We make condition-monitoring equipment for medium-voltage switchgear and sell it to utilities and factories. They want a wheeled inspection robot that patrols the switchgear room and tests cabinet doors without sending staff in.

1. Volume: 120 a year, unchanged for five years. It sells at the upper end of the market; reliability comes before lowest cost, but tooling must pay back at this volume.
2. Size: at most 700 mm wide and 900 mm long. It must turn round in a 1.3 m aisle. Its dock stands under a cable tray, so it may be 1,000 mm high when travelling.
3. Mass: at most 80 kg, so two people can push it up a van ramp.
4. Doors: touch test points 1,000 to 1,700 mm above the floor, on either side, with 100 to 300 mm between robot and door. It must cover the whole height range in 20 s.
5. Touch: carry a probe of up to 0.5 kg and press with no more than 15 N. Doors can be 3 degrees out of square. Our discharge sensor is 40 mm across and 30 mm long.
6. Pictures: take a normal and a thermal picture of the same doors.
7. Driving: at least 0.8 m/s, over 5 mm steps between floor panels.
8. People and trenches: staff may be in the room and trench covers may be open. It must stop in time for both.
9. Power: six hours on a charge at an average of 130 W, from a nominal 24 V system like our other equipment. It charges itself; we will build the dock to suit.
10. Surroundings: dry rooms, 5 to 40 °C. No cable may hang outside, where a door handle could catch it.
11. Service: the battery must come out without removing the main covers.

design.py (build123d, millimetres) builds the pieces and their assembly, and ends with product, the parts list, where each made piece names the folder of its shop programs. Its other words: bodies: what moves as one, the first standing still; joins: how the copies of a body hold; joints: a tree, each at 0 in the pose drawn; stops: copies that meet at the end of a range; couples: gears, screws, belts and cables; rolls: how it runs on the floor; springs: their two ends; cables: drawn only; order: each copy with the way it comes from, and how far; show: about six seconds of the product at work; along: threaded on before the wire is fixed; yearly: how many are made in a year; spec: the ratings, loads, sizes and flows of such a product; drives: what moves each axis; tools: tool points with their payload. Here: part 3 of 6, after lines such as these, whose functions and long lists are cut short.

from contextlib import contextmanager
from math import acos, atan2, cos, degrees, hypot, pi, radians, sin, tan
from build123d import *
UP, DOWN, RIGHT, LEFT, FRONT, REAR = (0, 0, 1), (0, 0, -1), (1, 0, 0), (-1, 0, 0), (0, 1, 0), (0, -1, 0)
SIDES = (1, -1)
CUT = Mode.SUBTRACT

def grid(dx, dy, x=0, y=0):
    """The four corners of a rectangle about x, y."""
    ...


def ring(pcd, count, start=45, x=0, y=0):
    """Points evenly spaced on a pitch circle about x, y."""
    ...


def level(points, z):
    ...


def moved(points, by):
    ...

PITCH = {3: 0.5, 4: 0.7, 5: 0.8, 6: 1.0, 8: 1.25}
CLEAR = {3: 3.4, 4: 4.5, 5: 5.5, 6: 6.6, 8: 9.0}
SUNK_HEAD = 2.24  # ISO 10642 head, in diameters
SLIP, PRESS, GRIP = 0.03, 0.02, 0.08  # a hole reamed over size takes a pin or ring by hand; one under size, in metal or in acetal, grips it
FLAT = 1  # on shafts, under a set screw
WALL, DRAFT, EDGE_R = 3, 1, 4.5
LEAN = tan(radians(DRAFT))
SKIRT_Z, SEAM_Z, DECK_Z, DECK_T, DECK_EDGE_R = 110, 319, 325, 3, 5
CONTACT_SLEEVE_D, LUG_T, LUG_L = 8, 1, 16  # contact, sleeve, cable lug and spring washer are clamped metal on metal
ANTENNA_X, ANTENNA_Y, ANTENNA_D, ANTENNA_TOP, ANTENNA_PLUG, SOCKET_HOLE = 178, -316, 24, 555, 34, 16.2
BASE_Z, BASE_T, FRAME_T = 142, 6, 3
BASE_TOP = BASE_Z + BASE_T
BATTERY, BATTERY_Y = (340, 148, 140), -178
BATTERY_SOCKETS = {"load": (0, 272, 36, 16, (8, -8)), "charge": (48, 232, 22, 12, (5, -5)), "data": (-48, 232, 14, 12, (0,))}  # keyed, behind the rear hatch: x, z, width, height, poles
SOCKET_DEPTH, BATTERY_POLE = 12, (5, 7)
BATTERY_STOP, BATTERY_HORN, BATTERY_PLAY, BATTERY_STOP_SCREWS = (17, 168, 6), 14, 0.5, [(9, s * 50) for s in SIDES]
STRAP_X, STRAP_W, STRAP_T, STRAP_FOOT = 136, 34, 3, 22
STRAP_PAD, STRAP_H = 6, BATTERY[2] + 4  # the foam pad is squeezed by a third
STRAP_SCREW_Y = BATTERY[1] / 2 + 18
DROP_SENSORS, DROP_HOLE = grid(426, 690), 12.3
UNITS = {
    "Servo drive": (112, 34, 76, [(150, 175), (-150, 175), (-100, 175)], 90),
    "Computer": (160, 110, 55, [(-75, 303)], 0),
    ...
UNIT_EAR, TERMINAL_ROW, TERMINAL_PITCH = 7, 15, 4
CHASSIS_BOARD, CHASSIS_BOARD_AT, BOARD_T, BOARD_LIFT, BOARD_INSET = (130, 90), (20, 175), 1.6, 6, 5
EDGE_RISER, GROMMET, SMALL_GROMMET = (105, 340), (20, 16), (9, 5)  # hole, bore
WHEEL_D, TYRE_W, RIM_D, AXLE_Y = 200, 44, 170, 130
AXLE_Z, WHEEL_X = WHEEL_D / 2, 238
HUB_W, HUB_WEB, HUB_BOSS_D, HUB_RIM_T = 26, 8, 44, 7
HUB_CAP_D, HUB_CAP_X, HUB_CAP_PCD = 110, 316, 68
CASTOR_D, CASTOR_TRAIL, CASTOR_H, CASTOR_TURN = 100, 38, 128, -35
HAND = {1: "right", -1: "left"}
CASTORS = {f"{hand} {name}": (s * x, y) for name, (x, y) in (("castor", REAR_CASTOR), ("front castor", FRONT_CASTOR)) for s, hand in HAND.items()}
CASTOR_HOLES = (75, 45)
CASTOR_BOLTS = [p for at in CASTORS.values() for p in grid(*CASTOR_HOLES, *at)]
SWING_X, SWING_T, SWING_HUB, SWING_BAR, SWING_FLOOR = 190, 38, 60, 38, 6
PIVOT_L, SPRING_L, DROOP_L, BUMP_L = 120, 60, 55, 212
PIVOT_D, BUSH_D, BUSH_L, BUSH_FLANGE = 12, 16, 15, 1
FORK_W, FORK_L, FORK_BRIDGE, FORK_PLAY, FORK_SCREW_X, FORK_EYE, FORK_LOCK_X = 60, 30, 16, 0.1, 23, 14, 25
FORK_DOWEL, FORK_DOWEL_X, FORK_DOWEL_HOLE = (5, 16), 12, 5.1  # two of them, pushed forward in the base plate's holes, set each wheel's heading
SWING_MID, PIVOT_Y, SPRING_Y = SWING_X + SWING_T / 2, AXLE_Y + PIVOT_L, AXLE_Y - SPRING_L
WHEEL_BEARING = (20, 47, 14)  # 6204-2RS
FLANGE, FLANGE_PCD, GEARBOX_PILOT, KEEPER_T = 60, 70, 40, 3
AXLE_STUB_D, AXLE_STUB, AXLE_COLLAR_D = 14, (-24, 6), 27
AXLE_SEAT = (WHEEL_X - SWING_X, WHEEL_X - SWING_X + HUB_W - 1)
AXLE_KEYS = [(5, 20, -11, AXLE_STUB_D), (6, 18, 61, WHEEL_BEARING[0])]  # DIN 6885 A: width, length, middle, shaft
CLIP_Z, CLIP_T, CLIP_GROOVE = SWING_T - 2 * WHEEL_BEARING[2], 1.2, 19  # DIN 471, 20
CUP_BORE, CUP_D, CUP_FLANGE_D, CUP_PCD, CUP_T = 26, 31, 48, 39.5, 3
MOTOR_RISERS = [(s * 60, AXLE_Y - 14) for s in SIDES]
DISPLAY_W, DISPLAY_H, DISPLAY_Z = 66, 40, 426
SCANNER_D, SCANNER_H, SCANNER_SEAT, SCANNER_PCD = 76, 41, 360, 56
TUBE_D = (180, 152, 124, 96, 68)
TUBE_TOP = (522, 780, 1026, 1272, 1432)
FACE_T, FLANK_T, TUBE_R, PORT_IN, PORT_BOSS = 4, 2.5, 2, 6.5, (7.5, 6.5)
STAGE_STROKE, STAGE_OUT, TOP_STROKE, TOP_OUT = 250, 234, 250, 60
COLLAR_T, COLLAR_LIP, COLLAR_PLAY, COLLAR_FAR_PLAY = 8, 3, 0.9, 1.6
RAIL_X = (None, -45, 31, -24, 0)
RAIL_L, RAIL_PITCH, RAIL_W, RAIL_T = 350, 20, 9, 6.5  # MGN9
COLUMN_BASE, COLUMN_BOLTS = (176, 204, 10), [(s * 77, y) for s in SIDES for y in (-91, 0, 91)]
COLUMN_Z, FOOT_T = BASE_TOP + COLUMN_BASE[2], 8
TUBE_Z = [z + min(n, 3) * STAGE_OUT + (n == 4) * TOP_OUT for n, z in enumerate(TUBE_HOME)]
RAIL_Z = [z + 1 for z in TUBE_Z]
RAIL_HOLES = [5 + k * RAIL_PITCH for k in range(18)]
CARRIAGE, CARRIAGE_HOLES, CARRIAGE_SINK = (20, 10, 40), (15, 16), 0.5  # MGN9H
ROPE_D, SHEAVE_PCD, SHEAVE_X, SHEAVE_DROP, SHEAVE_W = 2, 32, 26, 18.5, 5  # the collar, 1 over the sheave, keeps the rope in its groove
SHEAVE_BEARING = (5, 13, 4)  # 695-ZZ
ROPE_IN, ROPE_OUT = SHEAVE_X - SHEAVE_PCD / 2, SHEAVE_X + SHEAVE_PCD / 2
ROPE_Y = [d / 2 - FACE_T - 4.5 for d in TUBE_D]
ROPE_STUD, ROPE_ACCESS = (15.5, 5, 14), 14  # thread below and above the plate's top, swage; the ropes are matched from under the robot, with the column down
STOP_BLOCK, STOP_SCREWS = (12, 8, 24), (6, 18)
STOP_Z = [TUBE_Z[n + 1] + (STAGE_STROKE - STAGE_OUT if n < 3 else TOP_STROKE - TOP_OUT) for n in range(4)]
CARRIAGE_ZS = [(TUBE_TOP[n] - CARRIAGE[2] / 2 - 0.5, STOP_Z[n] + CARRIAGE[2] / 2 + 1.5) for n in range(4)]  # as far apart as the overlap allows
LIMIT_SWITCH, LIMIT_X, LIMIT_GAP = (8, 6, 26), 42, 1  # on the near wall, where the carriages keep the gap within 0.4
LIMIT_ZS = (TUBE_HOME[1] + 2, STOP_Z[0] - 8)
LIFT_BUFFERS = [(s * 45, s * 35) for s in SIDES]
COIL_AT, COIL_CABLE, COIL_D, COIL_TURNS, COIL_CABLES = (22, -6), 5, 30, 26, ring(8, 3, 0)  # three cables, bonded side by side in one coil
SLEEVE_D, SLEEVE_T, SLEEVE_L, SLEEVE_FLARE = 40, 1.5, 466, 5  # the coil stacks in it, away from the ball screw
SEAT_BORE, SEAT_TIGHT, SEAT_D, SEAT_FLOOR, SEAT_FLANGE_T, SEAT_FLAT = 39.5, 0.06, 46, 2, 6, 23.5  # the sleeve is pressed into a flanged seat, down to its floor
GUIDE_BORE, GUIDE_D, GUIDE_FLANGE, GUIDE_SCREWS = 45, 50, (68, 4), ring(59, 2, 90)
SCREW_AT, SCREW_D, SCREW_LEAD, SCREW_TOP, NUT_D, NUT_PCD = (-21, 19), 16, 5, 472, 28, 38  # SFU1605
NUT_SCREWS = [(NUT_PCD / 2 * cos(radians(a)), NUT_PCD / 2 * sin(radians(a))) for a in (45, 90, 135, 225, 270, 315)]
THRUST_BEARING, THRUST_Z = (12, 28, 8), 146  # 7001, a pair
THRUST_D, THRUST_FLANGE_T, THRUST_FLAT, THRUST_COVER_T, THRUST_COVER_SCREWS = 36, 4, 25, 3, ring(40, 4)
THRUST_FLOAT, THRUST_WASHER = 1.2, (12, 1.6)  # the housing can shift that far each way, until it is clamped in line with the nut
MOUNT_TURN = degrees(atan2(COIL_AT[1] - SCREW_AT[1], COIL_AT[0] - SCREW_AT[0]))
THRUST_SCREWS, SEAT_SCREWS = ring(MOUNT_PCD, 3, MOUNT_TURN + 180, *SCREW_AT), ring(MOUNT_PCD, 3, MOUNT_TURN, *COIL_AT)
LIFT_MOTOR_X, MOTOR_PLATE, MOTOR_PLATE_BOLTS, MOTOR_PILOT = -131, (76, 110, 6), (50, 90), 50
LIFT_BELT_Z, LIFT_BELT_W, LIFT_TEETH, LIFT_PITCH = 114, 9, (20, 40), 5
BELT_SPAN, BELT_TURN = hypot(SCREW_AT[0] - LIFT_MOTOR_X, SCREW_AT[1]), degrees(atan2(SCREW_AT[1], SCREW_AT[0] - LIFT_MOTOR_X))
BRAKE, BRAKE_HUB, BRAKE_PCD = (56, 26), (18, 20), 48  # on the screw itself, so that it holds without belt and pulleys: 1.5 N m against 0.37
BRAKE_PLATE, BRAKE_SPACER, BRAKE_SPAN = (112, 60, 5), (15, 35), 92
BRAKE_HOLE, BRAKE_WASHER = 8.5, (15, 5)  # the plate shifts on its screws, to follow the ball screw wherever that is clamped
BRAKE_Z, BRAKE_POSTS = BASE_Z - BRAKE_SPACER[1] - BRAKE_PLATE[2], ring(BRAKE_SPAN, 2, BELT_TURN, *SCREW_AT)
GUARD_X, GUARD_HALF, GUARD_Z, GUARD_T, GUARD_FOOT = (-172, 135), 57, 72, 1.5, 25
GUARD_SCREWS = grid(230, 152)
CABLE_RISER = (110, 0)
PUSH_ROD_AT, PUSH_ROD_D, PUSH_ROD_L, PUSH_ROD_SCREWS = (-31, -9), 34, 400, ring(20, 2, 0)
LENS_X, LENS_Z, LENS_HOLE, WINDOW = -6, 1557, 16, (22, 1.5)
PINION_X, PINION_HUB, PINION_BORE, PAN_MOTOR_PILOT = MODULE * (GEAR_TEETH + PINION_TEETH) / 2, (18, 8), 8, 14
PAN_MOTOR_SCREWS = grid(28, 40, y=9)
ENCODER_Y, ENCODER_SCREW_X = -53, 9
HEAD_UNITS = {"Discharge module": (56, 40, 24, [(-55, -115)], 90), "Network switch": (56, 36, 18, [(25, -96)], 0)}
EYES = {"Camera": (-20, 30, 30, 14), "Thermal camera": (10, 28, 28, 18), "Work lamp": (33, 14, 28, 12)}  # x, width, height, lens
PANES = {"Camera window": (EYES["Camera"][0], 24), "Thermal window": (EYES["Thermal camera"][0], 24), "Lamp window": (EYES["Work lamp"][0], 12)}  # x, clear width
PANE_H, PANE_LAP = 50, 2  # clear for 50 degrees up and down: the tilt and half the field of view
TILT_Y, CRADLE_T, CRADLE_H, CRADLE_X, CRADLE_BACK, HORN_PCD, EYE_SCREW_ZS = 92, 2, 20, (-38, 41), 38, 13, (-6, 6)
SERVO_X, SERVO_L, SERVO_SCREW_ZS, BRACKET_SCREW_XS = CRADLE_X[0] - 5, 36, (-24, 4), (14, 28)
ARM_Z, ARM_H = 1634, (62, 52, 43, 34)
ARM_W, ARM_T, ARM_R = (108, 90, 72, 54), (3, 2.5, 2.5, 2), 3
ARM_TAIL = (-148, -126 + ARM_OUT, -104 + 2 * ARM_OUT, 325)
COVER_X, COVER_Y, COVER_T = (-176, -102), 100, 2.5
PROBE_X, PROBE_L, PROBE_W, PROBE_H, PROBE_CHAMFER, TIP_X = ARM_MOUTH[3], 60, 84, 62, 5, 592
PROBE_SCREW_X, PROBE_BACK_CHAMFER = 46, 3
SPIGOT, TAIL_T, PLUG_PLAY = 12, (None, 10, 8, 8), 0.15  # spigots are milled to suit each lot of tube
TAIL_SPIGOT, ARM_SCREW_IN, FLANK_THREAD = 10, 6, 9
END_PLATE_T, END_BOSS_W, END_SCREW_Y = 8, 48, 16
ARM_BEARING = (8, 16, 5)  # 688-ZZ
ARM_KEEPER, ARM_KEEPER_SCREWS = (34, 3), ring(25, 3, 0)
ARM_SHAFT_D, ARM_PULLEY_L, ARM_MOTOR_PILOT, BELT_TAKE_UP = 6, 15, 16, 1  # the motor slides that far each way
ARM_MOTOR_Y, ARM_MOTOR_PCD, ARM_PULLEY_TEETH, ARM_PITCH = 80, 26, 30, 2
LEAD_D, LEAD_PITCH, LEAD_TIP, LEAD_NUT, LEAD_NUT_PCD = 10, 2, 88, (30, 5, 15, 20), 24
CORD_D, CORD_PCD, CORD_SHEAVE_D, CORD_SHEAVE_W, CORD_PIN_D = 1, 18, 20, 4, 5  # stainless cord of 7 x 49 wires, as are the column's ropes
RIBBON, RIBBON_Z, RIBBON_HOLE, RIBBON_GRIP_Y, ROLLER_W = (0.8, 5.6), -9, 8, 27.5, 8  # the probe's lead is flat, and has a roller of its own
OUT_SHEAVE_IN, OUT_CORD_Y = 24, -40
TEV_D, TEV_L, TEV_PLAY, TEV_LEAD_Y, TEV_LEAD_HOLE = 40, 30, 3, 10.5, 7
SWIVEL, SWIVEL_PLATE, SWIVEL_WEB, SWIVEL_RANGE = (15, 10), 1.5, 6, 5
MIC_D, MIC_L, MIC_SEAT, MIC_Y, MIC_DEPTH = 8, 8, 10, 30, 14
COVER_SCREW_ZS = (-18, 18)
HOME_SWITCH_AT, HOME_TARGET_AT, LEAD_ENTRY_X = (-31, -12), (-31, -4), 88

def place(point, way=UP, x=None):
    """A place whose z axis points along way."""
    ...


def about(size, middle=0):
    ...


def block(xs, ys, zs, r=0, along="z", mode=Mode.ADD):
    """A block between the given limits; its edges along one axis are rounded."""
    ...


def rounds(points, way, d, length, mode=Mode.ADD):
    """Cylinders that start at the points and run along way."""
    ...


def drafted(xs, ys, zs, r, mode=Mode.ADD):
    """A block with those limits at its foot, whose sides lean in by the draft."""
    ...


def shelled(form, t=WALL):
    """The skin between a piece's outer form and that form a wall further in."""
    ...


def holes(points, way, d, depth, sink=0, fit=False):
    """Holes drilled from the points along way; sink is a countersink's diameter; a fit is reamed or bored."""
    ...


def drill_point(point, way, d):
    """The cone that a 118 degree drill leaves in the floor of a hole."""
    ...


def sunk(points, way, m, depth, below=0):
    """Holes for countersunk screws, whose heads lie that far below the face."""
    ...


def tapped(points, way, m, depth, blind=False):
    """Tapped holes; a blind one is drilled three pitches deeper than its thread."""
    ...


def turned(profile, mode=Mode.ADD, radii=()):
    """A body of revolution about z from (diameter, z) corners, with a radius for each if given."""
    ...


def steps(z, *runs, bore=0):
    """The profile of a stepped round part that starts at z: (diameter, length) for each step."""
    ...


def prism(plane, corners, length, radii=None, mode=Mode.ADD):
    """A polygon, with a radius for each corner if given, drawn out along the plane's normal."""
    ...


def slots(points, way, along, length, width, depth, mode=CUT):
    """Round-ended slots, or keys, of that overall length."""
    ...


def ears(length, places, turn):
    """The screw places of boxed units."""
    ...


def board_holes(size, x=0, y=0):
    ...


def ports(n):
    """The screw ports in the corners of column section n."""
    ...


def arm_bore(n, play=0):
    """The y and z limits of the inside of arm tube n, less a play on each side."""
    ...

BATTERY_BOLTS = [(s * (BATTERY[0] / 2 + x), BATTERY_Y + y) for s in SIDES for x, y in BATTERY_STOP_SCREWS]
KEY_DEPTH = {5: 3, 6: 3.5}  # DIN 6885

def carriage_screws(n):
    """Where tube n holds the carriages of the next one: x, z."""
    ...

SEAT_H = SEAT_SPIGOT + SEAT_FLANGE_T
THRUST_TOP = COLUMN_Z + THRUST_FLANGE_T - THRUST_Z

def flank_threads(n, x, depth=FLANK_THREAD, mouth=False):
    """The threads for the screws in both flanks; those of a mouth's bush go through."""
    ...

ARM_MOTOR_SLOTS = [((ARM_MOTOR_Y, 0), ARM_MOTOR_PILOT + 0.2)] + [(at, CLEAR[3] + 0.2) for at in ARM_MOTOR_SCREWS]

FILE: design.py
def make_arm_end_plate():
    back, (bore, outer, width) = -END_PLATE_T, ARM_BEARING
    _, zs = arm_bore(0, PLUG_PLAY)
    with BuildPart() as plate:
        block((back, 0), (-ARM_W[0] / 2, COVER_Y), about(ARM_H[0]), ARM_R, "x")
        block((0, SPIGOT), about(END_BOSS_W), zs, 3, "x")
        holes([(back, 0, 0)], RIGHT, ARM_KEEPER[0] + 1, END_PLATE_T)
        holes([(0, 0, 0)], RIGHT, outer, 2 * width, sink=outer + 0.6, fit=True)
        holes([(2 * width, 0, 0)], RIGHT, outer - 3, SPIGOT - 2 * width)
        tapped([(0, y, z) for y, z in ARM_KEEPER_SCREWS], RIGHT, 3, 7, blind=True)
        for (y, z), w in ARM_MOTOR_SLOTS:
            slots([(back, y, z)], RIGHT, FRONT, w + 2 * BELT_TAKE_UP, w, END_PLATE_T)
        tapped([(back, OUT_CORD_Y + 1, CORD_PCD / 2)], RIGHT, 3, END_PLATE_T)
        sunk([(back, *HOME_SWITCH_AT)], RIGHT, 3, END_PLATE_T)
        holes([(back, HOME_SWITCH_AT[0], HOME_SWITCH_AT[1] - 9), (back, ARM_W[0] / 2 + 6, -21)], RIGHT, 5, END_PLATE_T)
        for s in SIDES:
            tapped([(ARM_SCREW_IN, k * END_SCREW_Y, s * zs[1]) for k in SIDES], (0, 0, -s), 3, 8, blind=True)
        tapped([(back / 2, COVER_Y, z) for z in COVER_SCREW_ZS], REAR, 3, 7, blind=True)
    return plate.part


def make_screw_keeper():
    d, t = ARM_KEEPER
    with BuildPart() as keeper:
        rounds([(0, 0, 0)], UP, d, t)
        holes([(0, 0, t)], DOWN, ARM_BEARING[1] - 3, t)
        sunk(level(ARM_KEEPER_SCREWS, t), DOWN, 3, t)
    return keeper.part


COVER_L, COVER_GRIP = COVER_X[1] - COVER_X[0], COVER_X[1] - ARM_TAIL[0] + END_PLATE_T  # the second: from its mouth to the end plate's back
COVER_SCREW_AT = COVER_GRIP - END_PLATE_T / 2
COVER_SIDE = COVER_Y + COVER_T + LEAN * END_PLATE_T / 2


def arm_cover_form(t):
    """z runs from the mouth to the closed end."""
    more = COVER_T - t + LEAN * COVER_GRIP
    with BuildPart() as form:
        drafted(about(ARM_H[0] + 2 * more + 0.3), (-ARM_W[0] / 2 - more - 0.3, COVER_Y + more), (0, COVER_L - t), ARM_R + more)
        fillet(form.edges().group_by(Axis.Z)[-1], EDGE_R - t)
    return form.part


def arm_cover_moulding():
    with BuildPart() as cover:
        shelled(arm_cover_form, COVER_T)
    return cover.part


def make_arm_cover():
    with BuildPart() as cover:
        add(arm_cover_moulding())
        holes([(x, COVER_SIDE + 0.5, COVER_SCREW_AT) for x in COVER_SCREW_ZS], REAR, CLEAR[3], COVER_T + 1)
    return cover.part


PROBE_SEAT = TIP_X - TEV_L - SWIVEL[1] - PROBE_X


def make_probe_housing():
    with BuildPart() as housing:
        block((0, PROBE_L), about(PROBE_W), about(PROBE_H), 8, "x")
        chamfer(housing.edges().group_by(Axis.X)[-1], PROBE_CHAMFER)
        chamfer(housing.edges().group_by(Axis.X)[0], PROBE_BACK_CHAMFER)
        block((-SPIGOT, 0), *arm_bore(3, PLUG_PLAY), 1.5, "x")
        holes([(-SPIGOT, 0, 0)], RIGHT, 24, SPIGOT + PROBE_SEAT - SWIVEL_WEB)
        holes([(PROBE_L, 0, 0)], LEFT, TEV_D + 2 * TEV_PLAY, PROBE_L - PROBE_SEAT)
        holes([(PROBE_SEAT, 0, 0)], LEFT, CLEAR[4], SWIVEL_WEB)
        holes([(PROBE_SEAT, TEV_LEAD_Y, 0)], LEFT, TEV_LEAD_HOLE, 2 * SWIVEL_WEB)
        drill_point((PROBE_SEAT - 2 * SWIVEL_WEB, TEV_LEAD_Y, 0), LEFT, TEV_LEAD_HOLE)
        holes([(PROBE_L, MIC_Y, 0)], LEFT, MIC_SEAT, MIC_DEPTH)
        holes([(PROBE_L - MIC_DEPTH, MIC_Y, 0)], LEFT, 6, PROBE_L - MIC_DEPTH - 14)
        holes([(18, PROBE_W / 2, 0)], REAR, 5, PROBE_W / 2)  # for the microphone's lead
        flank_threads(3, -ARM_SCREW_IN)
        tapped([(PROBE_SCREW_X, -PROBE_W / 2, 0)], FRONT, 5, (PROBE_W - TEV_D) / 2)
    return housing.part


# ---- Bought parts, to their catalogue sizes
SCREWS = {"Cap": "ISO4762", "Button": "ISO7380", "Sunk": "ISO10642", "Set": "ISO4026"}
CAP_HEAD = {3: 5.5, 4: 7, 5: 8.5, 6: 10, 8: 13}
SOCKET = {"Cap": {3: 2.5, 4: 3, 5: 4, 6: 5, 8: 6}, "Button": {3: 2, 4: 2.5, 5: 3}, "Sunk": {3: 2, 4: 2.5, 5: 3, 6: 4}, "Set": {3: 1.5, 4: 2, 5: 2.5}}


def hexagon(across, z0, z1, mode=Mode.ADD):
    with BuildSketch(Plane.XY.offset(z0)) as outline:
        RegularPolygon(across / 2, 6, major_radius=False)
    extrude(outline.sketch, z1 - z0, mode=mode)


def make_screw(kind, m, length):
    head = {"Cap": [(m, 0), (CAP_HEAD[m], 0), (CAP_HEAD[m], 0.9 * m), (CAP_HEAD[m] - 0.2 * m, m)],
            "Button": [(m, 0), (1.9 * m, 0), (1.9 * m, 0.1 * m), (1.5 * m, 0.38 * m), (0.9 * m, 0.55 * m)],
            "Sunk": [(m, -(SUNK_HEAD - 1) * m / 2), (SUNK_HEAD * m, 0)], "Set": [(m, 0)]}[kind]
    top = head[-1][1]
    with BuildPart() as screw:
        turned([(0, -length), (0.8 * m, -length), (m, 0.1 * m - length), *head, (0, top)])
        hexagon(SOCKET[kind][m], top - 0.4 * m, top, CUT)
    return screw.part


def make_round(z, *runs, bore=0):
    """A plain stepped round part."""
    with BuildPart() as part:
        turned(steps(z, *runs, bore=bore))
    return part.part


def make_shaft(z, *runs, flat):
    """A stepped shaft whose first step has a flat between those heights."""
    with BuildPart() as shaft:
        turned(steps(z, *runs))
        block((runs[0][0] / 2 - FLAT, runs[0][0]), about(runs[0][0]), flat, mode=CUT)
    return shaft.part


def make_tapping_screw():
    with BuildPart() as screw:
        turned([(0, -13), (0.6, -13), (2.9, -10.7), (2.9, 0), (5.5, 0), (5.5, 1.4), (3.6, 2.4), (0, 2.4)])
    return screw.part


def make_nut(m, across, height):
    with BuildPart() as nut:
        hexagon(across, 0, height)
        rounds([(0, 0, 0)], UP, m, height, CUT)
    return nut.part


def make_ring(bearing, outer):
    """The inner or the outer ring of a rolling bearing."""
    bore, d, width = bearing
    split = bore + 0.32 * (d - bore)
    race, seat, edge = (split + 0.2, d, d - 0.6) if outer else (split, bore, bore + 0.6)
    with BuildPart() as race_ring:
        turned([(race, 0), (edge, 0), (seat, 0.3), (seat, width - 0.3), (edge, width), (race, width)])
    return race_ring.part


def make_key(width, length, *_):
    with BuildPart() as key:
        slots([(0, 0, 0)], RIGHT, UP, length, width, width, Mode.ADD)
    return key.part


def make_circlip():
    with BuildPart() as clip:
        turned(steps(0, (24.5, CLIP_T), bore=CLIP_GROOVE))
        block((0, 15), about(3), (0, CLIP_T), mode=CUT)
    return clip.part


def make_wheel_motor():
    with BuildPart() as motor:
        block(about(FLANGE), about(FLANGE), (-12, 0), 4)  # gearbox flange
        turned(steps(-181, (48, 18), (56, 28), (40, 75), (FLANGE - 1, 60), (GEARBOX_PILOT - 0.03, 3)))  # encoder, brake, gearbox, pilot
        block(about(FLANGE), about(FLANGE), (-135, -58), 9)  # stator
        turned(steps(-36.05, (34.1, 6.1), (28.1, 34)), CUT)
        rounds(level(ring(FLANGE_PCD, 4), 0), DOWN, 5, 10, CUT)
    return motor.part


def make_wheel_motor_output():
    with BuildPart() as output:
        turned([(0, -36), (34, -36), (34, -30), (28, -30), (28, 3), (AXLE_STUB_D, 3), (AXLE_STUB_D, -26), (0, -26)])
        block((0, AXLE_STUB_D / 2 + 2.3), about(5), (-26, 3), mode=CUT)
    return output.part


def make_tyre():
    with BuildPart() as tyre:
        turned(steps(0, (WHEEL_D, TYRE_W), bore=RIM_D - 4))  # stretched over the rim
        fillet(tyre.edges().filter_by(GeomType.CIRCLE).group_by(SortBy.RADIUS)[-1], 8)
    return tyre.part


def make_grommet(hole, bore, length=BASE_T):
    return make_round(-length, (hole + 0.5, length), (hole + 4, 1.5), bore=bore)


def make_strain_relief(hole, flange, cables):
    """A rubber plug that grips cables: a place and a diameter for each."""
    with BuildPart() as relief:
        turned(steps(-8, (hole + 0.8, 8), (flange, 1.5)))
        for at, d in cables:
            rounds([(*at, -8)], UP, d, 10, CUT)
    return relief.part


def make_lead_grip():
    with BuildPart() as grip:
        turned(steps(-ARM_T[0], (RIBBON_HOLE + 0.4, ARM_T[0]), (RIBBON_HOLE + 3, 1.5)))
        block(about(RIBBON[0]), about(RIBBON[1]), about(10), mode=CUT)
    return grip.part


def make_cable_lug():
    with BuildPart() as lug:
        rounds([(0, 0, 0)], UP, 10, LUG_T)
        block((0, LUG_L), about(5), (0, LUG_T))
        rounds([(LUG_L / 2, 0, 3.5)], RIGHT, 6, LUG_L / 2)
        rounds([(0, 0, 0)], UP, 4.3, LUG_T, CUT)
    return lug.part


def make_castor_plate():
    with BuildPart() as plate:
        block(about(95), about(65), (-4, 0), 8)
        turned(steps(-20, (20, 3), (12, 10), (58, 3)))  # king pin and upper race
        rounds(level(grid(*CASTOR_HOLES), 0), DOWN, CLEAR[6], 4, CUT)
    return plate.part


def make_castor_fork():
    axle = CASTOR_D / 2 - CASTOR_H
    with BuildPart() as fork:
        turned(steps(-16.9, (60, 9.8), bore=12.2))
        for x in (-21, 18):
            prism(Plane.YZ.offset(x), [(20, -14), (-20, -14), (-CASTOR_TRAIL - 14, axle + 20), (-CASTOR_TRAIL - 10, axle - 12), (-CASTOR_TRAIL + 14, axle - 12)], 3, [0, 0, 20, 8, 8])
        rounds([(-25, -CASTOR_TRAIL, axle)], RIGHT, 10, 50)
    return fork.part


def make_castor_wheel():
    with BuildPart() as wheel:
        turned([(10.1, -17.8), (24, -17.8), (24, -8), (68, -8), (72, -16), (CASTOR_D - 14, -16), (CASTOR_D, -9), (CASTOR_D, 9), (CASTOR_D - 14, 16), (72, 16), (68, 8), (24, 8), (24, 17.8), (10.1, 17.8)])
    return wheel.part


def make_unit(name):
    """A boxed electrical unit with two ears, and sockets and cooling ribs on top."""
    length, w, height, *_ = (UNITS | HEAD_UNITS)[name]
    rows = (-TERMINAL_ROW, 0, TERMINAL_ROW) if name == "Safety relay" else (0,)
    with BuildPart() as unit:
        block(about(length), about(w), (0, height), 3)
        block(about(length + 2 * UNIT_EAR + 12), about(16), (0, 2), 3)
        rounds(level(ears(length, [(0, 0)], 0), 0), UP, CLEAR[4], 2, CUT)
        for k in (-1, 0, 1):
            for y in rows:
                block(about(length / 5, k * length / 3.5), about(12, y), (height, height + 5))
                block(about(length / 5 - 2, k * length / 3.5), about(10, y), (height + 3, height + 5), mode=CUT)
        for y in range(rows[-1] + 12, w // 2 - 2, 6):
            for s in SIDES:
                block(about(length - 10), about(2.5, s * y), (height - 4, height), mode=CUT)
    return unit.part


def make_battery():
    length, w, height = BATTERY
    with BuildPart() as battery:
        block(about(length), about(w), (0, height), 8)
        floor = SOCKET_DEPTH - w / 2
        for x, z, across, high, poles in BATTERY_SOCKETS.values():
            block(about(across, x), (-w / 2, floor), about(high, z - BASE_TOP), 2, "y", CUT)
            block(about(2, x), (-w / 2, floor), about(4, z - BASE_TOP + high / 2))  # key
            rounds([(x + pole, floor, z - BASE_TOP) for pole in poles], REAR, *BATTERY_POLE)
    return battery.part


def make_ranger():
    with BuildPart() as ranger:
        turned([(0, -42), (30, -42), (30, 0), (40, 0), (40, 2), (35, 5), (19, 5), (19, 0), (0, 0)])
    return ranger.part


def make_stop_head():
    with BuildPart() as head:
        turned(steps(8, (18, 8), (38, 13)))
        fillet(head.edges().group_by(Axis.Z)[-1], 7)
    return head.part


def make_release_button():
    """Its collar stands over the button, so that a knock can't press it."""
    with BuildPart() as button:
        turned([(0, -32), (22, -32), (22, 0), (28, 0), (28, 6), (23, 6), (23, 2), (0, 2)])
    return button.part


def make_safety_edge():
    with BuildPart() as edge:
        prism(Plane.YZ.offset(-235), [(0, -15), (22, -15), (22, 15), (0, 15)], 470, [0, 12, 12, 0])
    return edge.part


def make_display():
    with BuildPart() as display:
        block(about(DISPLAY_W), about(DISPLAY_H), (0, 2), 2)
        block(about(DISPLAY_W - 6), about(DISPLAY_H - 6), (-8, 0))
        block(about(DISPLAY_W - 12), about(DISPLAY_H - 10), (1, 2), mode=CUT)
    return display.part


def make_box(xs, ys, zs, threads=()):
    """A plain boxed part with its tapped holes."""
    with BuildPart() as box:
        block(xs, ys, zs, 1)
        bores(threads)
    return box.part


def female(m, points, way, depth, pitch=None):
    return [{"male": False, "d": m, "pitch": pitch or PITCH[m], "from": list(p), "to": list(Vector(p) + Vector(way) * depth)} for p in points]


def male(m, z0, z1, pitch=None):
    return [{"male": True, "d": m, "pitch": pitch or PITCH[m], "from": [0, 0, z0], "to": [0, 0, z1]}]


def bores(threads):
    for thread in threads:
        run = Vector(thread["to"]) - Vector(thread["from"])
        rounds([tuple(thread["from"])], tuple(run.normalized()), thread["d"], run.length, CUT)


SCANNER_THREADS = female(3, level(ring(SCANNER_PCD, 4), 0), UP, 6)


def make_scanner():
    with BuildPart() as scanner:
        turned(steps(0, (SCANNER_D, 20), (SCANNER_D - 6, SCANNER_H - 20)))
        bores(SCANNER_THREADS)
    return scanner.part


def make_antenna():
    with BuildPart() as antenna:
        turned(steps(0, (ANTENNA_D, ANTENNA_TOP - DECK_Z - ANTENNA_PLUG)))
        fillet(antenna.edges().group_by(Axis.Z)[-1], 3)
    return antenna.part


def make_antenna_plug():
    with BuildPart() as plug:
        turned([(16, 0), (21, 0), (21, 18), (17, 20), (17, 26), (ANTENNA_D, 28), (ANTENNA_D, ANTENNA_PLUG), (0, ANTENNA_PLUG), (0, 13), (16, 13)])
    return plug.part


def make_rail():
    with BuildPart() as rail:
        block(about(RAIL_W), (-RAIL_T, 0), (0, RAIL_L))
        for s in SIDES:
            block((s * (RAIL_W / 2 - 0.8), s * RAIL_W / 2), (-5, -3.6), (0, RAIL_L), mode=CUT)
        rounds([(0, 0, z) for z in RAIL_HOLES], REAR, 3.5, RAIL_T, CUT)
        rounds([(0, -3, z) for z in RAIL_HOLES], REAR, 6, RAIL_T, CUT)
    return rail.part


CARRIAGE_THREADS = female(3, [(x, -CARRIAGE[1], z) for x, z in grid(*CARRIAGE_HOLES)], FRONT, 3)


def make_carriage():
    w, height, length = CARRIAGE
    with BuildPart() as carriage:
        block(about(w), (-height, -2), about(length))
        block(about(RAIL_W + 0.06), (-RAIL_T - 0.03, 0), about(length), mode=CUT)
        for s in SIDES:
            block((s * (RAIL_W / 2 - 0.7), s * RAIL_W), (-4.97, -3.63), about(length))
        bores(CARRIAGE_THREADS)
    return carriage.part


def make_ball_nut():
    with BuildPart() as nut:
        turned(steps(0, (48, 10), (NUT_D, 32), bore=SCREW_D + 0.1))
        for s in SIDES:
            block((s * 20, s * 30), about(48), (0, 10), mode=CUT)
        rounds(level(NUT_SCREWS, 0), UP, CLEAR[5], 10, CUT)
    return nut.part


def make_rope_terminal():
    below, above, swage = ROPE_STUD
    with BuildPart() as terminal:
        turned(steps(-below, (4, below + above), (5, swage)))
        hexagon(SOCKET["Set"][4], -below, 2.5 - below, CUT)
    return terminal.part


BRAKE_THREADS = female(3, level(ring(BRAKE_PCD, 3, 0), 0), DOWN, 7)
SCREW_END_D, SCREW_END_Z = 10, BRAKE_Z - BRAKE_HUB[1] - THRUST_Z


def make_screw_brake():
    with BuildPart() as brake:
        rounds([(0, 0, 0)], DOWN, *BRAKE)
        rounds([(0, 0, 0)], DOWN, BRAKE_HUB[0] + 0.1, BRAKE_HUB[1] + 1, CUT)
        bores(BRAKE_THREADS)
    return brake.part


def make_brake_hub():
    """Its bore takes the flat on the screw's end, and retaining compound keeps it there."""
    d, length = BRAKE_HUB
    with BuildPart() as hub:
        turned(steps(-length, (d, length - 0.5), bore=SCREW_END_D + SLIP))
        block((SCREW_END_D / 2 - FLAT + SLIP, SCREW_END_D / 2 + SLIP), about(SCREW_END_D - 2), (-length, -0.5))
    return hub.part


def make_lift_motor():
    with BuildPart() as motor:
        block(about(FLANGE), about(FLANGE), (0, 7), 4)
        prism(Plane.XY.offset(7), [(30, -10), (30, 10), (10, 30), (-10, 30), (-30, 10), (-30, -10), (-10, -30), (10, -30)], 78)
        turned(steps(85, (56, 32), (50, 22)))  # brake, encoder
        turned(steps(-3, (MOTOR_PILOT, 3)))
        rounds([(0, 0, -3)], UP, 14.1, 43, CUT)
        rounds(level(ring(FLANGE_PCD, 4), 0), UP, CLEAR[5], 7, CUT)
    return motor.part


def pulley_threads(teeth, pitch, width, flange, bore, hub, m):
    hub, z = hub[0], set_screw_z(teeth, pitch, width, flange, bore, hub)
    return female(m, [(hub / 2, 0, z)], LEFT, (hub - bore) / 2 + 0.5)


LIFT_PULLEYS = [(LIFT_TEETH[0], LIFT_PITCH, LIFT_BELT_W, 1.5, 14, (26, 9), 4), (LIFT_TEETH[1], LIFT_PITCH, LIFT_BELT_W, 1.5, 10, (26, 9), 4)]
ARM_PULLEY = (ARM_PULLEY_TEETH, ARM_PITCH, 6, 1, ARM_SHAFT_D, (16, 6), 4)


def set_screw_z(teeth, pitch, width, flange, bore, hub, *_):
    return 2 * flange + width + 1 + hub[1] / 2


def make_pulley(teeth, pitch, width, flange, bore, hub, m):
    """A flanged toothed pulley, drawn to its pitch line."""
    d = teeth * pitch / pi
    with BuildPart() as pulley:
        turned(steps(0, (d + 4, flange), (d, width + 1), (d + 4, flange), hub, bore=bore))
        rounds(level(ring(d - 0.2 * pitch, teeth), flange), UP, 0.56 * pitch, width + 1, CUT)
        bores(pulley_threads(teeth, pitch, width, flange, bore, hub, m))
    return pulley.part


def make_belt(teeth, pitch, apart, width, t):
    radii = [n * pitch / pi / 2 for n in teeth]
    lean = acos((radii[0] - radii[1]) / apart)
    with BuildPart() as belt:  # without its teeth
        for more, mode in ((t, Mode.ADD), (0, CUT)):
            rim = lambda k, a: (k * apart + (radii[k] + more) * cos(a), (radii[k] + more) * sin(a))
            with BuildSketch():
                with BuildLine():
                    ThreePointArc(rim(0, lean), rim(0, pi), rim(0, -lean))
                    Line(rim(0, -lean), rim(1, -lean))
                    ThreePointArc(rim(1, -lean), rim(1, 0), rim(1, lean))
                    Line(rim(1, lean), rim(0, lean))
                make_face()
            extrude(amount=width, dir=UP, mode=mode)
    return belt.part


PISTON_Z = TUBE_TOP[4] - 330 - TOP_OUT - TUBE_Z[3]  # of the push rod, drawn in
PUSH_ROD_THREADS = female(5, level(PUSH_ROD_SCREWS, 0), UP, 10)


def make_push_rod_case():
    with BuildPart() as case:
        turned(steps(0, (PUSH_ROD_D, PUSH_ROD_L)))
        turned(steps(PISTON_Z, (26.1, TOP_STROKE + 20), (20.1, PUSH_ROD_L)), CUT)
        bores(PUSH_ROD_THREADS)
    return case.part


def make_push_rod():
    with BuildPart() as rod:
        turned(steps(-330, (26, 20), (20, 310)))
        rounds([(0, 0, 0)], DOWN, 6, 14, CUT)
    return rod.part


PAN_MOTOR_THREADS = female(4, level(PAN_MOTOR_SCREWS, 0), UP, 8)


def make_pan_motor():
    with BuildPart() as motor:
        block(about(40), (-20, 38), (0, 36), 3)  # worm gearbox
        rounds([(0, 38, 18.5)], FRONT, 35, 62)
        rounds([(0, 0, 0)], DOWN, PAN_MOTOR_PILOT - SLIP, 3)
        rounds([(0, 0, -3)], UP, PINION_BORE + 0.05, 33, CUT)
        bores(PAN_MOTOR_THREADS)
    return motor.part


SERVO_THREADS = female(3, [(SERVO_L, 0, z) for z in SERVO_SCREW_ZS], LEFT, 6)
HORN_THREADS = female(3, [(0, s * HORN_PCD / 2, 0) for s in SIDES], UP, 3.5)
EYE_THREADS = female(3, [(0, CRADLE_T / 2 - CRADLE_BACK, z) for z in EYE_SCREW_ZS], FRONT, 5)


SWITCH_THREADS = female(3, [(0, 0, 0)], REAR, 5)
ENCODER_THREADS = female(3, [(s * ENCODER_SCREW_X, 0, 0) for s in SIDES], DOWN, 5)


SWIVEL_THREADS, TEV_THREADS = female(4, [(0, 0, 0)], UP, 5), female(4, [(0, 0, 0)], UP, 11)


def make_probe_swivel():
    """A rubber bobbin, less its stud: it insulates the sensor, and bends to let it lie flat on the door."""
    with BuildPart() as swivel:
        turned(steps(0, (SWIVEL[0], SWIVEL[1] - SWIVEL_PLATE)))
        bores(SWIVEL_THREADS)
    return swivel.part


def make_tev_sensor():
    with BuildPart() as sensor:
        turned(steps(0, (TEV_D, TEV_L)))
        block((-TEV_D, 5 - TEV_D / 2), about(8), (0, 9), mode=CUT)  # locating notch
        bores(TEV_THREADS)
    return sensor.part


def make_tilt_servo():
    with BuildPart() as servo:
        block((0, SERVO_L), about(20), (-30, 10), 2, "x")
        rounds([(0, 0, 0)], RIGHT, 6.05, 8, CUT)
        bores(SERVO_THREADS)
    return servo.part


def make_servo_horn():
    with BuildPart() as horn:
        turned(steps(0, (19, 3.5), (6, 8)))
        bores(HORN_THREADS)
    return horn.part


def make_eye(name):
    """The case and lens of a camera or of the lamp."""
    _, w, height, lens = EYES[name]
    with BuildPart() as eye:
        block(about(w), (CRADLE_T / 2 - CRADLE_BACK, -11), about(height), 3, "y")
        rounds([(0, 5, 0)], REAR, lens, 16)
        bores(EYE_THREADS)
    return eye.part


def make_pane(name):
    with BuildPart() as pane:
        block(about(PANES[name][1] + 2 * PANE_LAP), about(PANE_H + 2 * PANE_LAP), (0, WINDOW[1]), 2)
    return pane.part


ARM_MOTOR_THREADS = female(3, level(ring(ARM_MOTOR_PCD, 4, 0), 0), UP, 6)
LEAD_NUT_THREADS = female(3, level(ring(LEAD_NUT_PCD, 4), 0), UP, LEAD_NUT[1])


def make_arm_motor():
    with BuildPart() as motor:
        turned(steps(-2, (ARM_MOTOR_PILOT, 2), (32, 34), (30, 48), (26, 12)))  # pilot, gearbox, motor, encoder
        rounds([(0, 0, -2)], UP, ARM_SHAFT_D + 0.05, 22, CUT)
        bores(ARM_MOTOR_THREADS)
    return motor.part


def make_lead_nut():
    flange, t, d, length = LEAD_NUT
    with BuildPart() as nut:
        turned(steps(0, (flange, t), (d, length - t), bore=LEAD_D + 0.1))
        bores(LEAD_NUT_THREADS)
    return nut.part


# ---- Assembly: every copy is listed once, in the order in which it is fitted
# Screws, studs and plain nuts in metal are fitted with medium thread-locker.
PLACES, BODIES, JOINS, PIECES, ORDER = {}, {"base": []}, [], {}, [[]]


def add_copies(name, body, *places):
    """Lists copies of a piece on a body, and gives their names."""
    names = [f"{name}-{len(PLACES.setdefault(name, [])) + k + 1}" for k in range(len(places))]
    PLACES[name] += places
    BODIES.setdefault(body, []).extend(names)
    return names


def step(names, way=None, travel=None, **how):
    ORDER[-1].append({"put": names, **({"from": way, "travel": travel} if way else {}), **how})
    return names


def put(name, body, where, way=None, travel=None, on=None, by=None, **how):
    """One step of the assembly; on and by name the copy that these are joined to, and how."""
    names = step(add_copies(name, body, *(where if isinstance(where, list) else [where])), way, travel, **how)
    JOINS.extend([copy, on, by] for copy in names if on)
    return names[0]


def screws(kind, m, length, body, points, way, name=None, travel=None, **how):
    """Screws whose heads bear at the points, driven in from way."""
    name = name or f"{kind} screw M{m}x{length}"
    PIECES.setdefault(name, {"bought": f"{SCREWS[kind]} M{m}x{length}"})
    return put(name, body, [place(p, way) for p in points], way, travel or length + 2, **how)


@contextmanager
def group(name, way, travel):
    """What is put within is built aside, and then fitted as one."""
    ORDER.append([])
    yield
    built = ORDER.pop()
    ORDER[-1].append({"group": name, "steps": built})
    step([f"@{name}"], way, travel)


def bearing(name, at, inner, outer, way, travel, shaft=None, bore=None):
    """The inner ring is pressed on a shaft that is named; the outer ring is bonded into a bore that is named."""
    rings = add_copies(f"{name} inner ring", inner, at) + add_copies(f"{name} outer ring", outer, at)
    JOINS.extend([one, other, by] for one, other, by in zip(step(rings, way, travel), (shaft, bore), ("press", "glue")) if other)


def panel_part(name, nut, point, way, wall, length, face=None, lift=0):
    """A threaded barrel that goes through a wall from way, with its lens or head and its nut."""
    at = place(point, way)
    step(add_copies(name, "base", at) + (add_copies(face, "base", at * Pos(0, 0, lift)) if face else []), way, length + 5)
    back = tuple(-Vector(way))
    put(nut, "base", place(Vector(point) - Vector(way) * wall, back), back, length)


def boxed_units(units, body, z):
    for name, (length, _, height, places, turn) in units.items():
        put(name, body, [Location((x, y, z), (0, 0, turn)) for x, y in places], UP, 150)
        screws("Cap", 4, 8, body, level(ears(length, places, turn), z + 2), UP)


def board(name, body, size, middle, turn, z):
    posts = board_holes(size[::-1] if turn else size, *middle)
    put("Board spacer", body, [Pos(x, y, z) for x, y in posts], UP, 20)
    put(name, body, Location((*middle, z + BOARD_LIFT), (0, 0, turn)), UP, 150)
    screws("Cap", 3, 12, body, level(posts, z + BOARD_LIFT + BOARD_T), UP)


def pulley(name, body, at, sizes, way, travel):
    *_, bore, hub, m = sizes
    length = 8 if hub[0] - bore > 12 else 6
    put(name, body, at, way, travel)
    point = at * Pos(bore / 2 - FLAT + length, 0, set_screw_z(*sizes))
    screws("Set", m, length, body, [point.position], tuple(point.x_axis.direction))


plate = put("Base plate", "base", Pos(0, 0, BASE_Z))
put("Grommet", "base", [Pos(x, y, BASE_TOP) for x, y in MOTOR_RISERS + [CABLE_RISER]], UP, 10, on=plate, by="press")
put("Small grommet", "base", Pos(*EDGE_RISER, BASE_TOP), UP, 10, on=plate, by="press")

# Castors and drive modules
put("Castor spacer", "base", [Pos(x, y, CASTOR_H) for x, y in CASTOR_BOLTS], DOWN, 30)
for name, at in CASTORS.items():
    swivel = Location((*at, CASTOR_H), (0, 0, CASTOR_TURN))
    step(add_copies("Castor plate", "base", Pos(*at, CASTOR_H)) + add_copies("Castor fork", name, swivel)
         + add_copies("Castor wheel", f"{name} wheel", swivel * place((0, -CASTOR_TRAIL, CASTOR_D / 2 - CASTOR_H), RIGHT)), DOWN, 60)
screws("Sunk", 6, 35, "base", level(CASTOR_BOLTS, BASE_TOP), UP)
for corner in grid(*CASTOR_HOLES):
    put("Castor nut", "base", [place(p, DOWN) for p in level(moved(CASTORS.values(), corner), CASTOR_H - 4)], path=[[0, 0, -12], [*corner, 0], [0, 0, -CASTOR_D]])
for name, y in (("Swing buffer", DROOP_L), ("Bump buffer", -BUMP_L)):
    put(name, "base", [place((s * SWING_MID, PIVOT_Y + y, BASE_Z), DOWN) for s in SIDES], DOWN, 20)

for s, hand in HAND.items():
    out, inward, swing, wheel = (s, 0, 0), (-s, 0, 0), f"{hand} swing arm", f"{hand} wheel"
    module = place((s * SWING_X, AXLE_Y, AXLE_Z), out)
    along = lambda z, x=0, y=0: module * Pos(x, y, z)
    with group(f"{hand} drive module", DOWN, 150):
        arm = put("Swing arm", swing, module)
        put("Pivot bush", swing, along(-BUSH_FLANGE, PIVOT_L), inward, 20, on=arm, by="press")
        put("Pivot bush", swing, along(SWING_T + BUSH_FLANGE, PIVOT_L) * Rot(180, 0, 0), out, 20, on=arm, by="press")
        screws("Cap", 8, 12, swing, [(s * SWING_MID, SPRING_Y, AXLE_Z + SWING_BAR / 2)], UP)  # its head centres the spring
        with group(f"{hand} axle", out, 70):
            axle = put("Axle", wheel, module)
            put("Bearing keeper", swing, along(SWING_T), inward, 70)
            for k in (1, 2):
                bearing("Wheel bearing", along(SWING_T - k * WHEEL_BEARING[2]), wheel, swing, inward, 60, shaft=axle)
            put("Axle circlip", wheel, along(CLIP_Z - CLIP_T), inward, 40, on=axle, by="snap")
            for name, (width, _, z, shaft) in zip(("Gearbox key", "Wheel key"), AXLE_KEYS):
                put(name, wheel, along(z, shaft / 2 - KEY_DEPTH[width]), FRONT, 10)
        step(add_copies("Wheel motor", swing, module) + add_copies("Wheel motor output", wheel, module), inward, 40)
        screws("Button", 5, 50, swing, [along(SWING_T + KEEPER_T, x, y).position for x, y in ring(FLANGE_PCD, 4)], out)
        fork = put("Pivot fork", "base", place((s * SWING_MID, PIVOT_Y, AXLE_Z), REAR), UP, 60)
        put("Fork dowel", "base", [Pos(s * SWING_MID + k * FORK_DOWEL_X, PIVOT_Y, BASE_TOP - FORK_DOWEL[1]) for k in SIDES], UP, 20, on=fork, by="press")
        put("Pivot pin", "base", place((s * SWING_MID - FORK_W / 2, PIVOT_Y, AXLE_Z), RIGHT), RIGHT, 65)
        screws("Set", 4, 8, "base", [(s * SWING_MID + k * FORK_LOCK_X, PIVOT_Y, AXLE_Z - FORK_EYE) for k in SIDES], DOWN)
        with group(f"{hand} wheel", out, 40):
            hub = put("Wheel hub", wheel, along(AXLE_SEAT[0]))
            put("Tyre", wheel, along(AXLE_SEAT[0]), out, 50, on=hub, by="press")
        put("Wheel washer", wheel, along(AXLE_SEAT[0] + HUB_W), out, 30)
        screws("Cap", 8, 16, wheel, [along(AXLE_SEAT[0] + HUB_W + 3).position], out)
        put("Hub cap", wheel, along(AXLE_SEAT[0] + HUB_W), out, 30)
        screws("Cap", 4, 10, wheel, [along(AXLE_SEAT[0] + HUB_W + WALL, x, y).position for x, y in ring(HUB_CAP_PCD, 3, 90)], out)
    screws("Cap", 6, 20, "base", [(s * SWING_MID + k * FORK_SCREW_X, PIVOT_Y, BASE_TOP) for k in SIDES], UP)
    put("Wheel spring", "base", Pos(s * SWING_MID, SPRING_Y, AXLE_Z + SWING_BAR / 2), UP, 40)
    put("Spring cup", "base", Pos(s * SWING_MID, SPRING_Y, BASE_TOP), UP, 40)
    screws("Cap", 4, 8, "base", level(ring(CUP_PCD, 2, 90, s * SWING_MID, SPRING_Y), BASE_TOP + CUP_T), UP)
for x, y in DROP_SENSORS:
    panel_part("Drop sensor", "Drop sensor nut", (x, y, BASE_Z), DOWN, BASE_T, 30)

# Column, from the innermost section outward
STAGE = ("base", "first section", "second section", "third section", "top section")
TUBES = ("Fixed section", "First section", "Second section", "Third section", "Top section")
FEET = (None, "First foot", "Second foot", "Third foot")
SHEAVES = {(n, s): (s * SHEAVE_X, TUBE_D[n] / 2 - FACE_T - 1 - SHEAVE_BEARING[2] / 2, TUBE_TOP[n] - SHEAVE_DROP) for n in (1, 2) for s in SIDES}


def section(n):
    """Column tube n with what is fixed to its walls."""
    near, far = -TUBE_D[n] / 2, TUBE_D[n] / 2
    put(TUBES[n], STAGE[n], Pos(0, 0, TUBE_Z[n]))
    if n < 3:
        put("Stop block", STAGE[n], Pos(0, far - FACE_T, STOP_Z[n]), UP, 120)
        screws("Sunk", 4, 12, STAGE[n], [(0, far, STOP_Z[n] + z) for z in STOP_SCREWS], FRONT)
    if n == 0:
        for z, way in zip(LIMIT_ZS, (DOWN, UP)):
            put("Limit switch", "base", place((LIMIT_X, near + FACE_T, z), UP, LEFT), way, 130)
        screws("Sunk", 3, 8, "base", [(LIMIT_X, near, z) for z in LIMIT_ZS], REAR)
    for s in SIDES if n in (1, 2) else ():
        x, y, z = SHEAVES[n, s]
        name, aside = f"{STAGE[n]} {HAND[s]} sheave", {"path": [[0, -8, 0], [0, 0, 60]]}
        screws("Sunk", 5, 12, STAGE[n], [(x, far, z)], FRONT)
        put("Sheave washer", STAGE[n], place((x, far - FACE_T, z), REAR), path=[[0, -10, 0], [0, 0, 60]])
        with group(name, REAR, 10):
            sheave = put("Rope sheave", name, place((x, y, z), REAR))
            bearing("Sheave bearing", place((x, far - FACE_T - 1, z), REAR), STAGE[n], name, REAR, 10, bore=sheave)
        put("Sheave nut", STAGE[n], place((x, y - SHEAVE_BEARING[2] / 2, z), REAR), **aside)
    if n > 0:
        carriages = add_copies("Carriage", STAGE[n - 1], *[Pos(RAIL_X[n], near, z) for z in CARRIAGE_ZS[n - 1]])
        step(add_copies("Rail", STAGE[n], Pos(RAIL_X[n], near, RAIL_Z[n])) + carriages, REAR, 20)
        covered = lambda z: any(abs(z - middle) < CARRIAGE[2] / 2 + 6 for middle in CARRIAGE_ZS[n - 1])
        for under, how in ((False, {}), (True, {"aside": {copy: [0, 0, 120] for copy in carriages}})):
            screws("Cap", 3, 8, STAGE[n], [(RAIL_X[n], near - 3, RAIL_Z[n] + z) for z in RAIL_HOLES if covered(RAIL_Z[n] + z) == under], REAR, "Rail screw", **how)


def rope_ends(n, z):
    return [(s * ROPE_OUT, ROPE_Y[n], z) for s in SIDES]


with group("column", UP, 200):
    section(4)
    for n in (3, 2, 1, 0):
        with group(STAGE[n] if n else "fixed section", UP, TUBE_TOP[4] - TUBE_Z[n] + 10):
            section(n)
        screws("Sunk", 3, 6, STAGE[n], [(x, -TUBE_D[n] / 2 + CARRIAGE_SINK, z) for x, z in carriage_screws(n)], REAR)
        if n:
            foot_z = TUBE_Z[n] - FOOT_T
            with group(f"{STAGE[n]} foot", DOWN, 420 if n == 3 else 100):
                put(FEET[n], STAGE[n], Pos(0, 0, foot_z))
                if n == 3:
                    step(add_copies("Push rod case", STAGE[3], Pos(*PUSH_ROD_AT, TUBE_Z[3])) + add_copies("Push rod", STAGE[4], Pos(*PUSH_ROD_AT, TUBE_TOP[4])), UP, 20)
                    screws("Sunk", 5, 16, STAGE[3], level(moved(PUSH_ROD_SCREWS, PUSH_ROD_AT), foot_z), DOWN)
                if n > 1:
                    put("Rope ferrule", STAGE[n], [place((s * ROPE_IN, ROPE_Y[n - 1], foot_z), DOWN) for s in SIDES], DOWN, 10)
                    z, side = (foot_z, -1) if n == 3 else (TUBE_Z[n], 1)
                    put("Coil guide", STAGE[n], place((*COIL_AT, z), (0, 0, side)), (0, 0, side), 15)
                    screws("Sunk", 3, 10, STAGE[n], level(moved(GUIDE_SCREWS, COIL_AT), z + side * GUIDE_FLANGE[1]), (0, 0, side))
                else:
                    put("Rope terminal", STAGE[1], [Pos(p) for p in rope_ends(2, TUBE_Z[1])], UP, 20)
                    step(add_copies("Ball nut", STAGE[1], Pos(*SCREW_AT, TUBE_Z[1])) + add_copies("Ball screw", "lift screw", place((*SCREW_AT, THRUST_Z), UP, REAR)), UP, 340)
                    screws("Button", 5, 16, STAGE[1], level(moved(NUT_SCREWS, SCREW_AT), TUBE_Z[1] + 10), UP)
            screws("Sunk", 4, 20, STAGE[n], level(ports(n), foot_z), DOWN)
    with group("column base", DOWN, SLEEVE_L + 10):
        put("Column base", "base", Pos(0, 0, BASE_TOP))
        thrust = Location((*SCREW_AT, THRUST_Z), (0, 0, MOUNT_TURN))
        put("Thrust housing", "base", thrust, UP, 30)
        for k in (0, 1):
            bearing("Thrust bearing", Pos(*SCREW_AT, THRUST_Z + k * THRUST_BEARING[2]), "lift screw", "base", UP, 30)
        put("Thrust cover", "base", thrust * Pos(0, 0, THRUST_TOP), UP, 10)
        screws("Sunk", 3, 6, "base", [(thrust * Pos(x, y, THRUST_TOP + THRUST_COVER_T)).position for x, y in THRUST_COVER_SCREWS], UP)
        put("Lift buffer", "base", [Pos(x, y, COLUMN_Z) for x, y in LIFT_BUFFERS], UP, 15)
        put("Rope terminal", "base", [Pos(p) for p in rope_ends(1, COLUMN_Z)], UP, 20)
        with group("coil sleeve", UP, 30):
            seat = put("Sleeve seat", "base", Location((*COIL_AT, BASE_Z), (0, 0, MOUNT_TURN + 180)))
            put("Coil sleeve", "base", Pos(*COIL_AT, BASE_Z + SEAT_FLOOR), UP, 30, on=seat, by="press")
        screws("Sunk", 3, 12, "base", level(SEAT_SCREWS, BASE_Z + SEAT_H), UP)
        put("Cable grip", "base", place((*COIL_AT, BASE_Z), DOWN), DOWN, 15, on=seat, by="press")
    screws("Sunk", 4, 20, "base", level(ports(0), BASE_TOP), DOWN)
    put("Lock nut", "lift screw", place((*SCREW_AT, THRUST_Z), DOWN), DOWN, 70)
    put("Clamp washer", "base", [place(p, DOWN) for p in level(THRUST_SCREWS, BASE_TOP)], DOWN, 15)
    screws("Cap", 4, 16, "base", level(THRUST_SCREWS, BASE_TOP - THRUST_WASHER[1]), DOWN)  # tightened with the column down, where the nut has drawn the housing into line
    for n, z in ((1, BASE_TOP), (2, TUBE_Z[1] - FOOT_T)):  # locked when the ropes of each pair pull alike
        put("Nut M4", STAGE[n - 1], [place(p, DOWN) for p in rope_ends(n, z)], DOWN, z - BASE_TOP + 10)
    for n, name in enumerate(("Fixed collar", "First collar", "Second collar", "Third collar")):
        put(name, STAGE[n], Pos(0, 0, TUBE_TOP[n]), UP, TUBE_TOP[4] - TUBE_TOP[n] + 10)
        screws("Sunk", 4, 20, STAGE[n], level(ports(n), TUBE_TOP[n] + COLLAR_T), UP)
screws("Cap", 8, 16, "base", level(COLUMN_BOLTS, BASE_Z), DOWN)

# Lift drive
LIFT_PULLEY_Z = LIFT_BELT_Z - 2
with group("lift motor", DOWN, 160):
    put("Motor plate", "base", Pos(LIFT_MOTOR_X, 0, BASE_Z - MOTOR_PLATE[2]))
    step(add_copies("Lift motor", "base", Pos(LIFT_MOTOR_X, 0, BASE_Z)) + add_copies("Lift motor shaft", "lift rotor", place((LIFT_MOTOR_X, 0, BASE_Z), UP, FRONT)), UP, 40)
    screws("Cap", 5, 12, "base", level(ring(FLANGE_PCD, 4, x=LIFT_MOTOR_X), BASE_Z + 7), UP)
    pulley("Motor pulley", "lift rotor", place((LIFT_MOTOR_X, 0, LIFT_PULLEY_Z), UP, FRONT), LIFT_PULLEYS[0], DOWN, 30)
screws("Cap", 5, 12, "base", level(grid(*MOTOR_PLATE_BOLTS, LIFT_MOTOR_X), BASE_Z - MOTOR_PLATE[2]), DOWN)
pulley("Screw pulley", "lift screw", place((*SCREW_AT, LIFT_PULLEY_Z), UP, REAR), LIFT_PULLEYS[1], DOWN, 60)
put("Lift belt", "base", Location((LIFT_MOTOR_X, 0, LIFT_BELT_Z), (0, 0, BELT_TURN)), in_place="wound")  # an endless belt, slipped on before the motor is drawn back
put("Brake spacer", "base", [place(p, DOWN) for p in level(BRAKE_POSTS, BASE_Z)], DOWN, 40)
with group("screw brake", DOWN, 35):
    brake = Location((*SCREW_AT, BRAKE_Z), (0, 0, BELT_TURN))
    put("Brake plate", "base", brake)
    step(add_copies("Screw brake", "base", brake) + add_copies("Brake hub", "lift screw", place(brake.position, UP, REAR)), DOWN, 10)
    screws("Sunk", 3, 10, "base", level(ring(BRAKE_PCD, 3, BELT_TURN, *SCREW_AT), BRAKE_Z + BRAKE_PLATE[2]), UP)
put("Brake washer", "base", [place(p, DOWN) for p in level(BRAKE_POSTS, BRAKE_Z)], DOWN, 30)
screws("Button", 5, 50, "base", level(BRAKE_POSTS, BRAKE_Z - BRAKE_WASHER[1]), DOWN)  # tightened once the brake has centred on its hub
JOINS.append(["Brake hub-1", "Ball screw-1", "glue"])
put("Belt guard", "base", place((0, 0, BASE_Z), RIGHT), DOWN, 80)
screws("Button", 4, 8, "base", level(GUARD_SCREWS, BASE_Z - GUARD_T), DOWN)

# Supply and controls
put("Battery stop", "base", [place((s * BATTERY[0] / 2, BATTERY_Y, BASE_TOP), UP, (s, 0, 0)) for s in SIDES], UP, 20)
screws("Sunk", 5, 12, "base", level(BATTERY_BOLTS, BASE_TOP + BATTERY_STOP[2]), UP)
put("Battery", "base", Pos(0, BATTERY_Y, BASE_TOP), UP, 150)
for s, hand in HAND.items():
    with group(f"{hand} battery strap", UP, 150):
        strap = put("Battery strap", "base", place((s * STRAP_X, BATTERY_Y, BASE_TOP), RIGHT))
        put("Battery pad", "base", Pos(s * STRAP_X, BATTERY_Y, BASE_TOP + STRAP_H), DOWN, 150, on=strap, by="glue")
screws("Cap", 5, 10, "base", level(grid(2 * STRAP_X, 2 * STRAP_SCREW_Y, y=BATTERY_Y), BASE_TOP + STRAP_T), UP)
boxed_units(UNITS, "base", BASE_TOP)
board("Chassis board", "base", CHASSIS_BOARD, CHASSIS_BOARD_AT, 0, BASE_TOP)
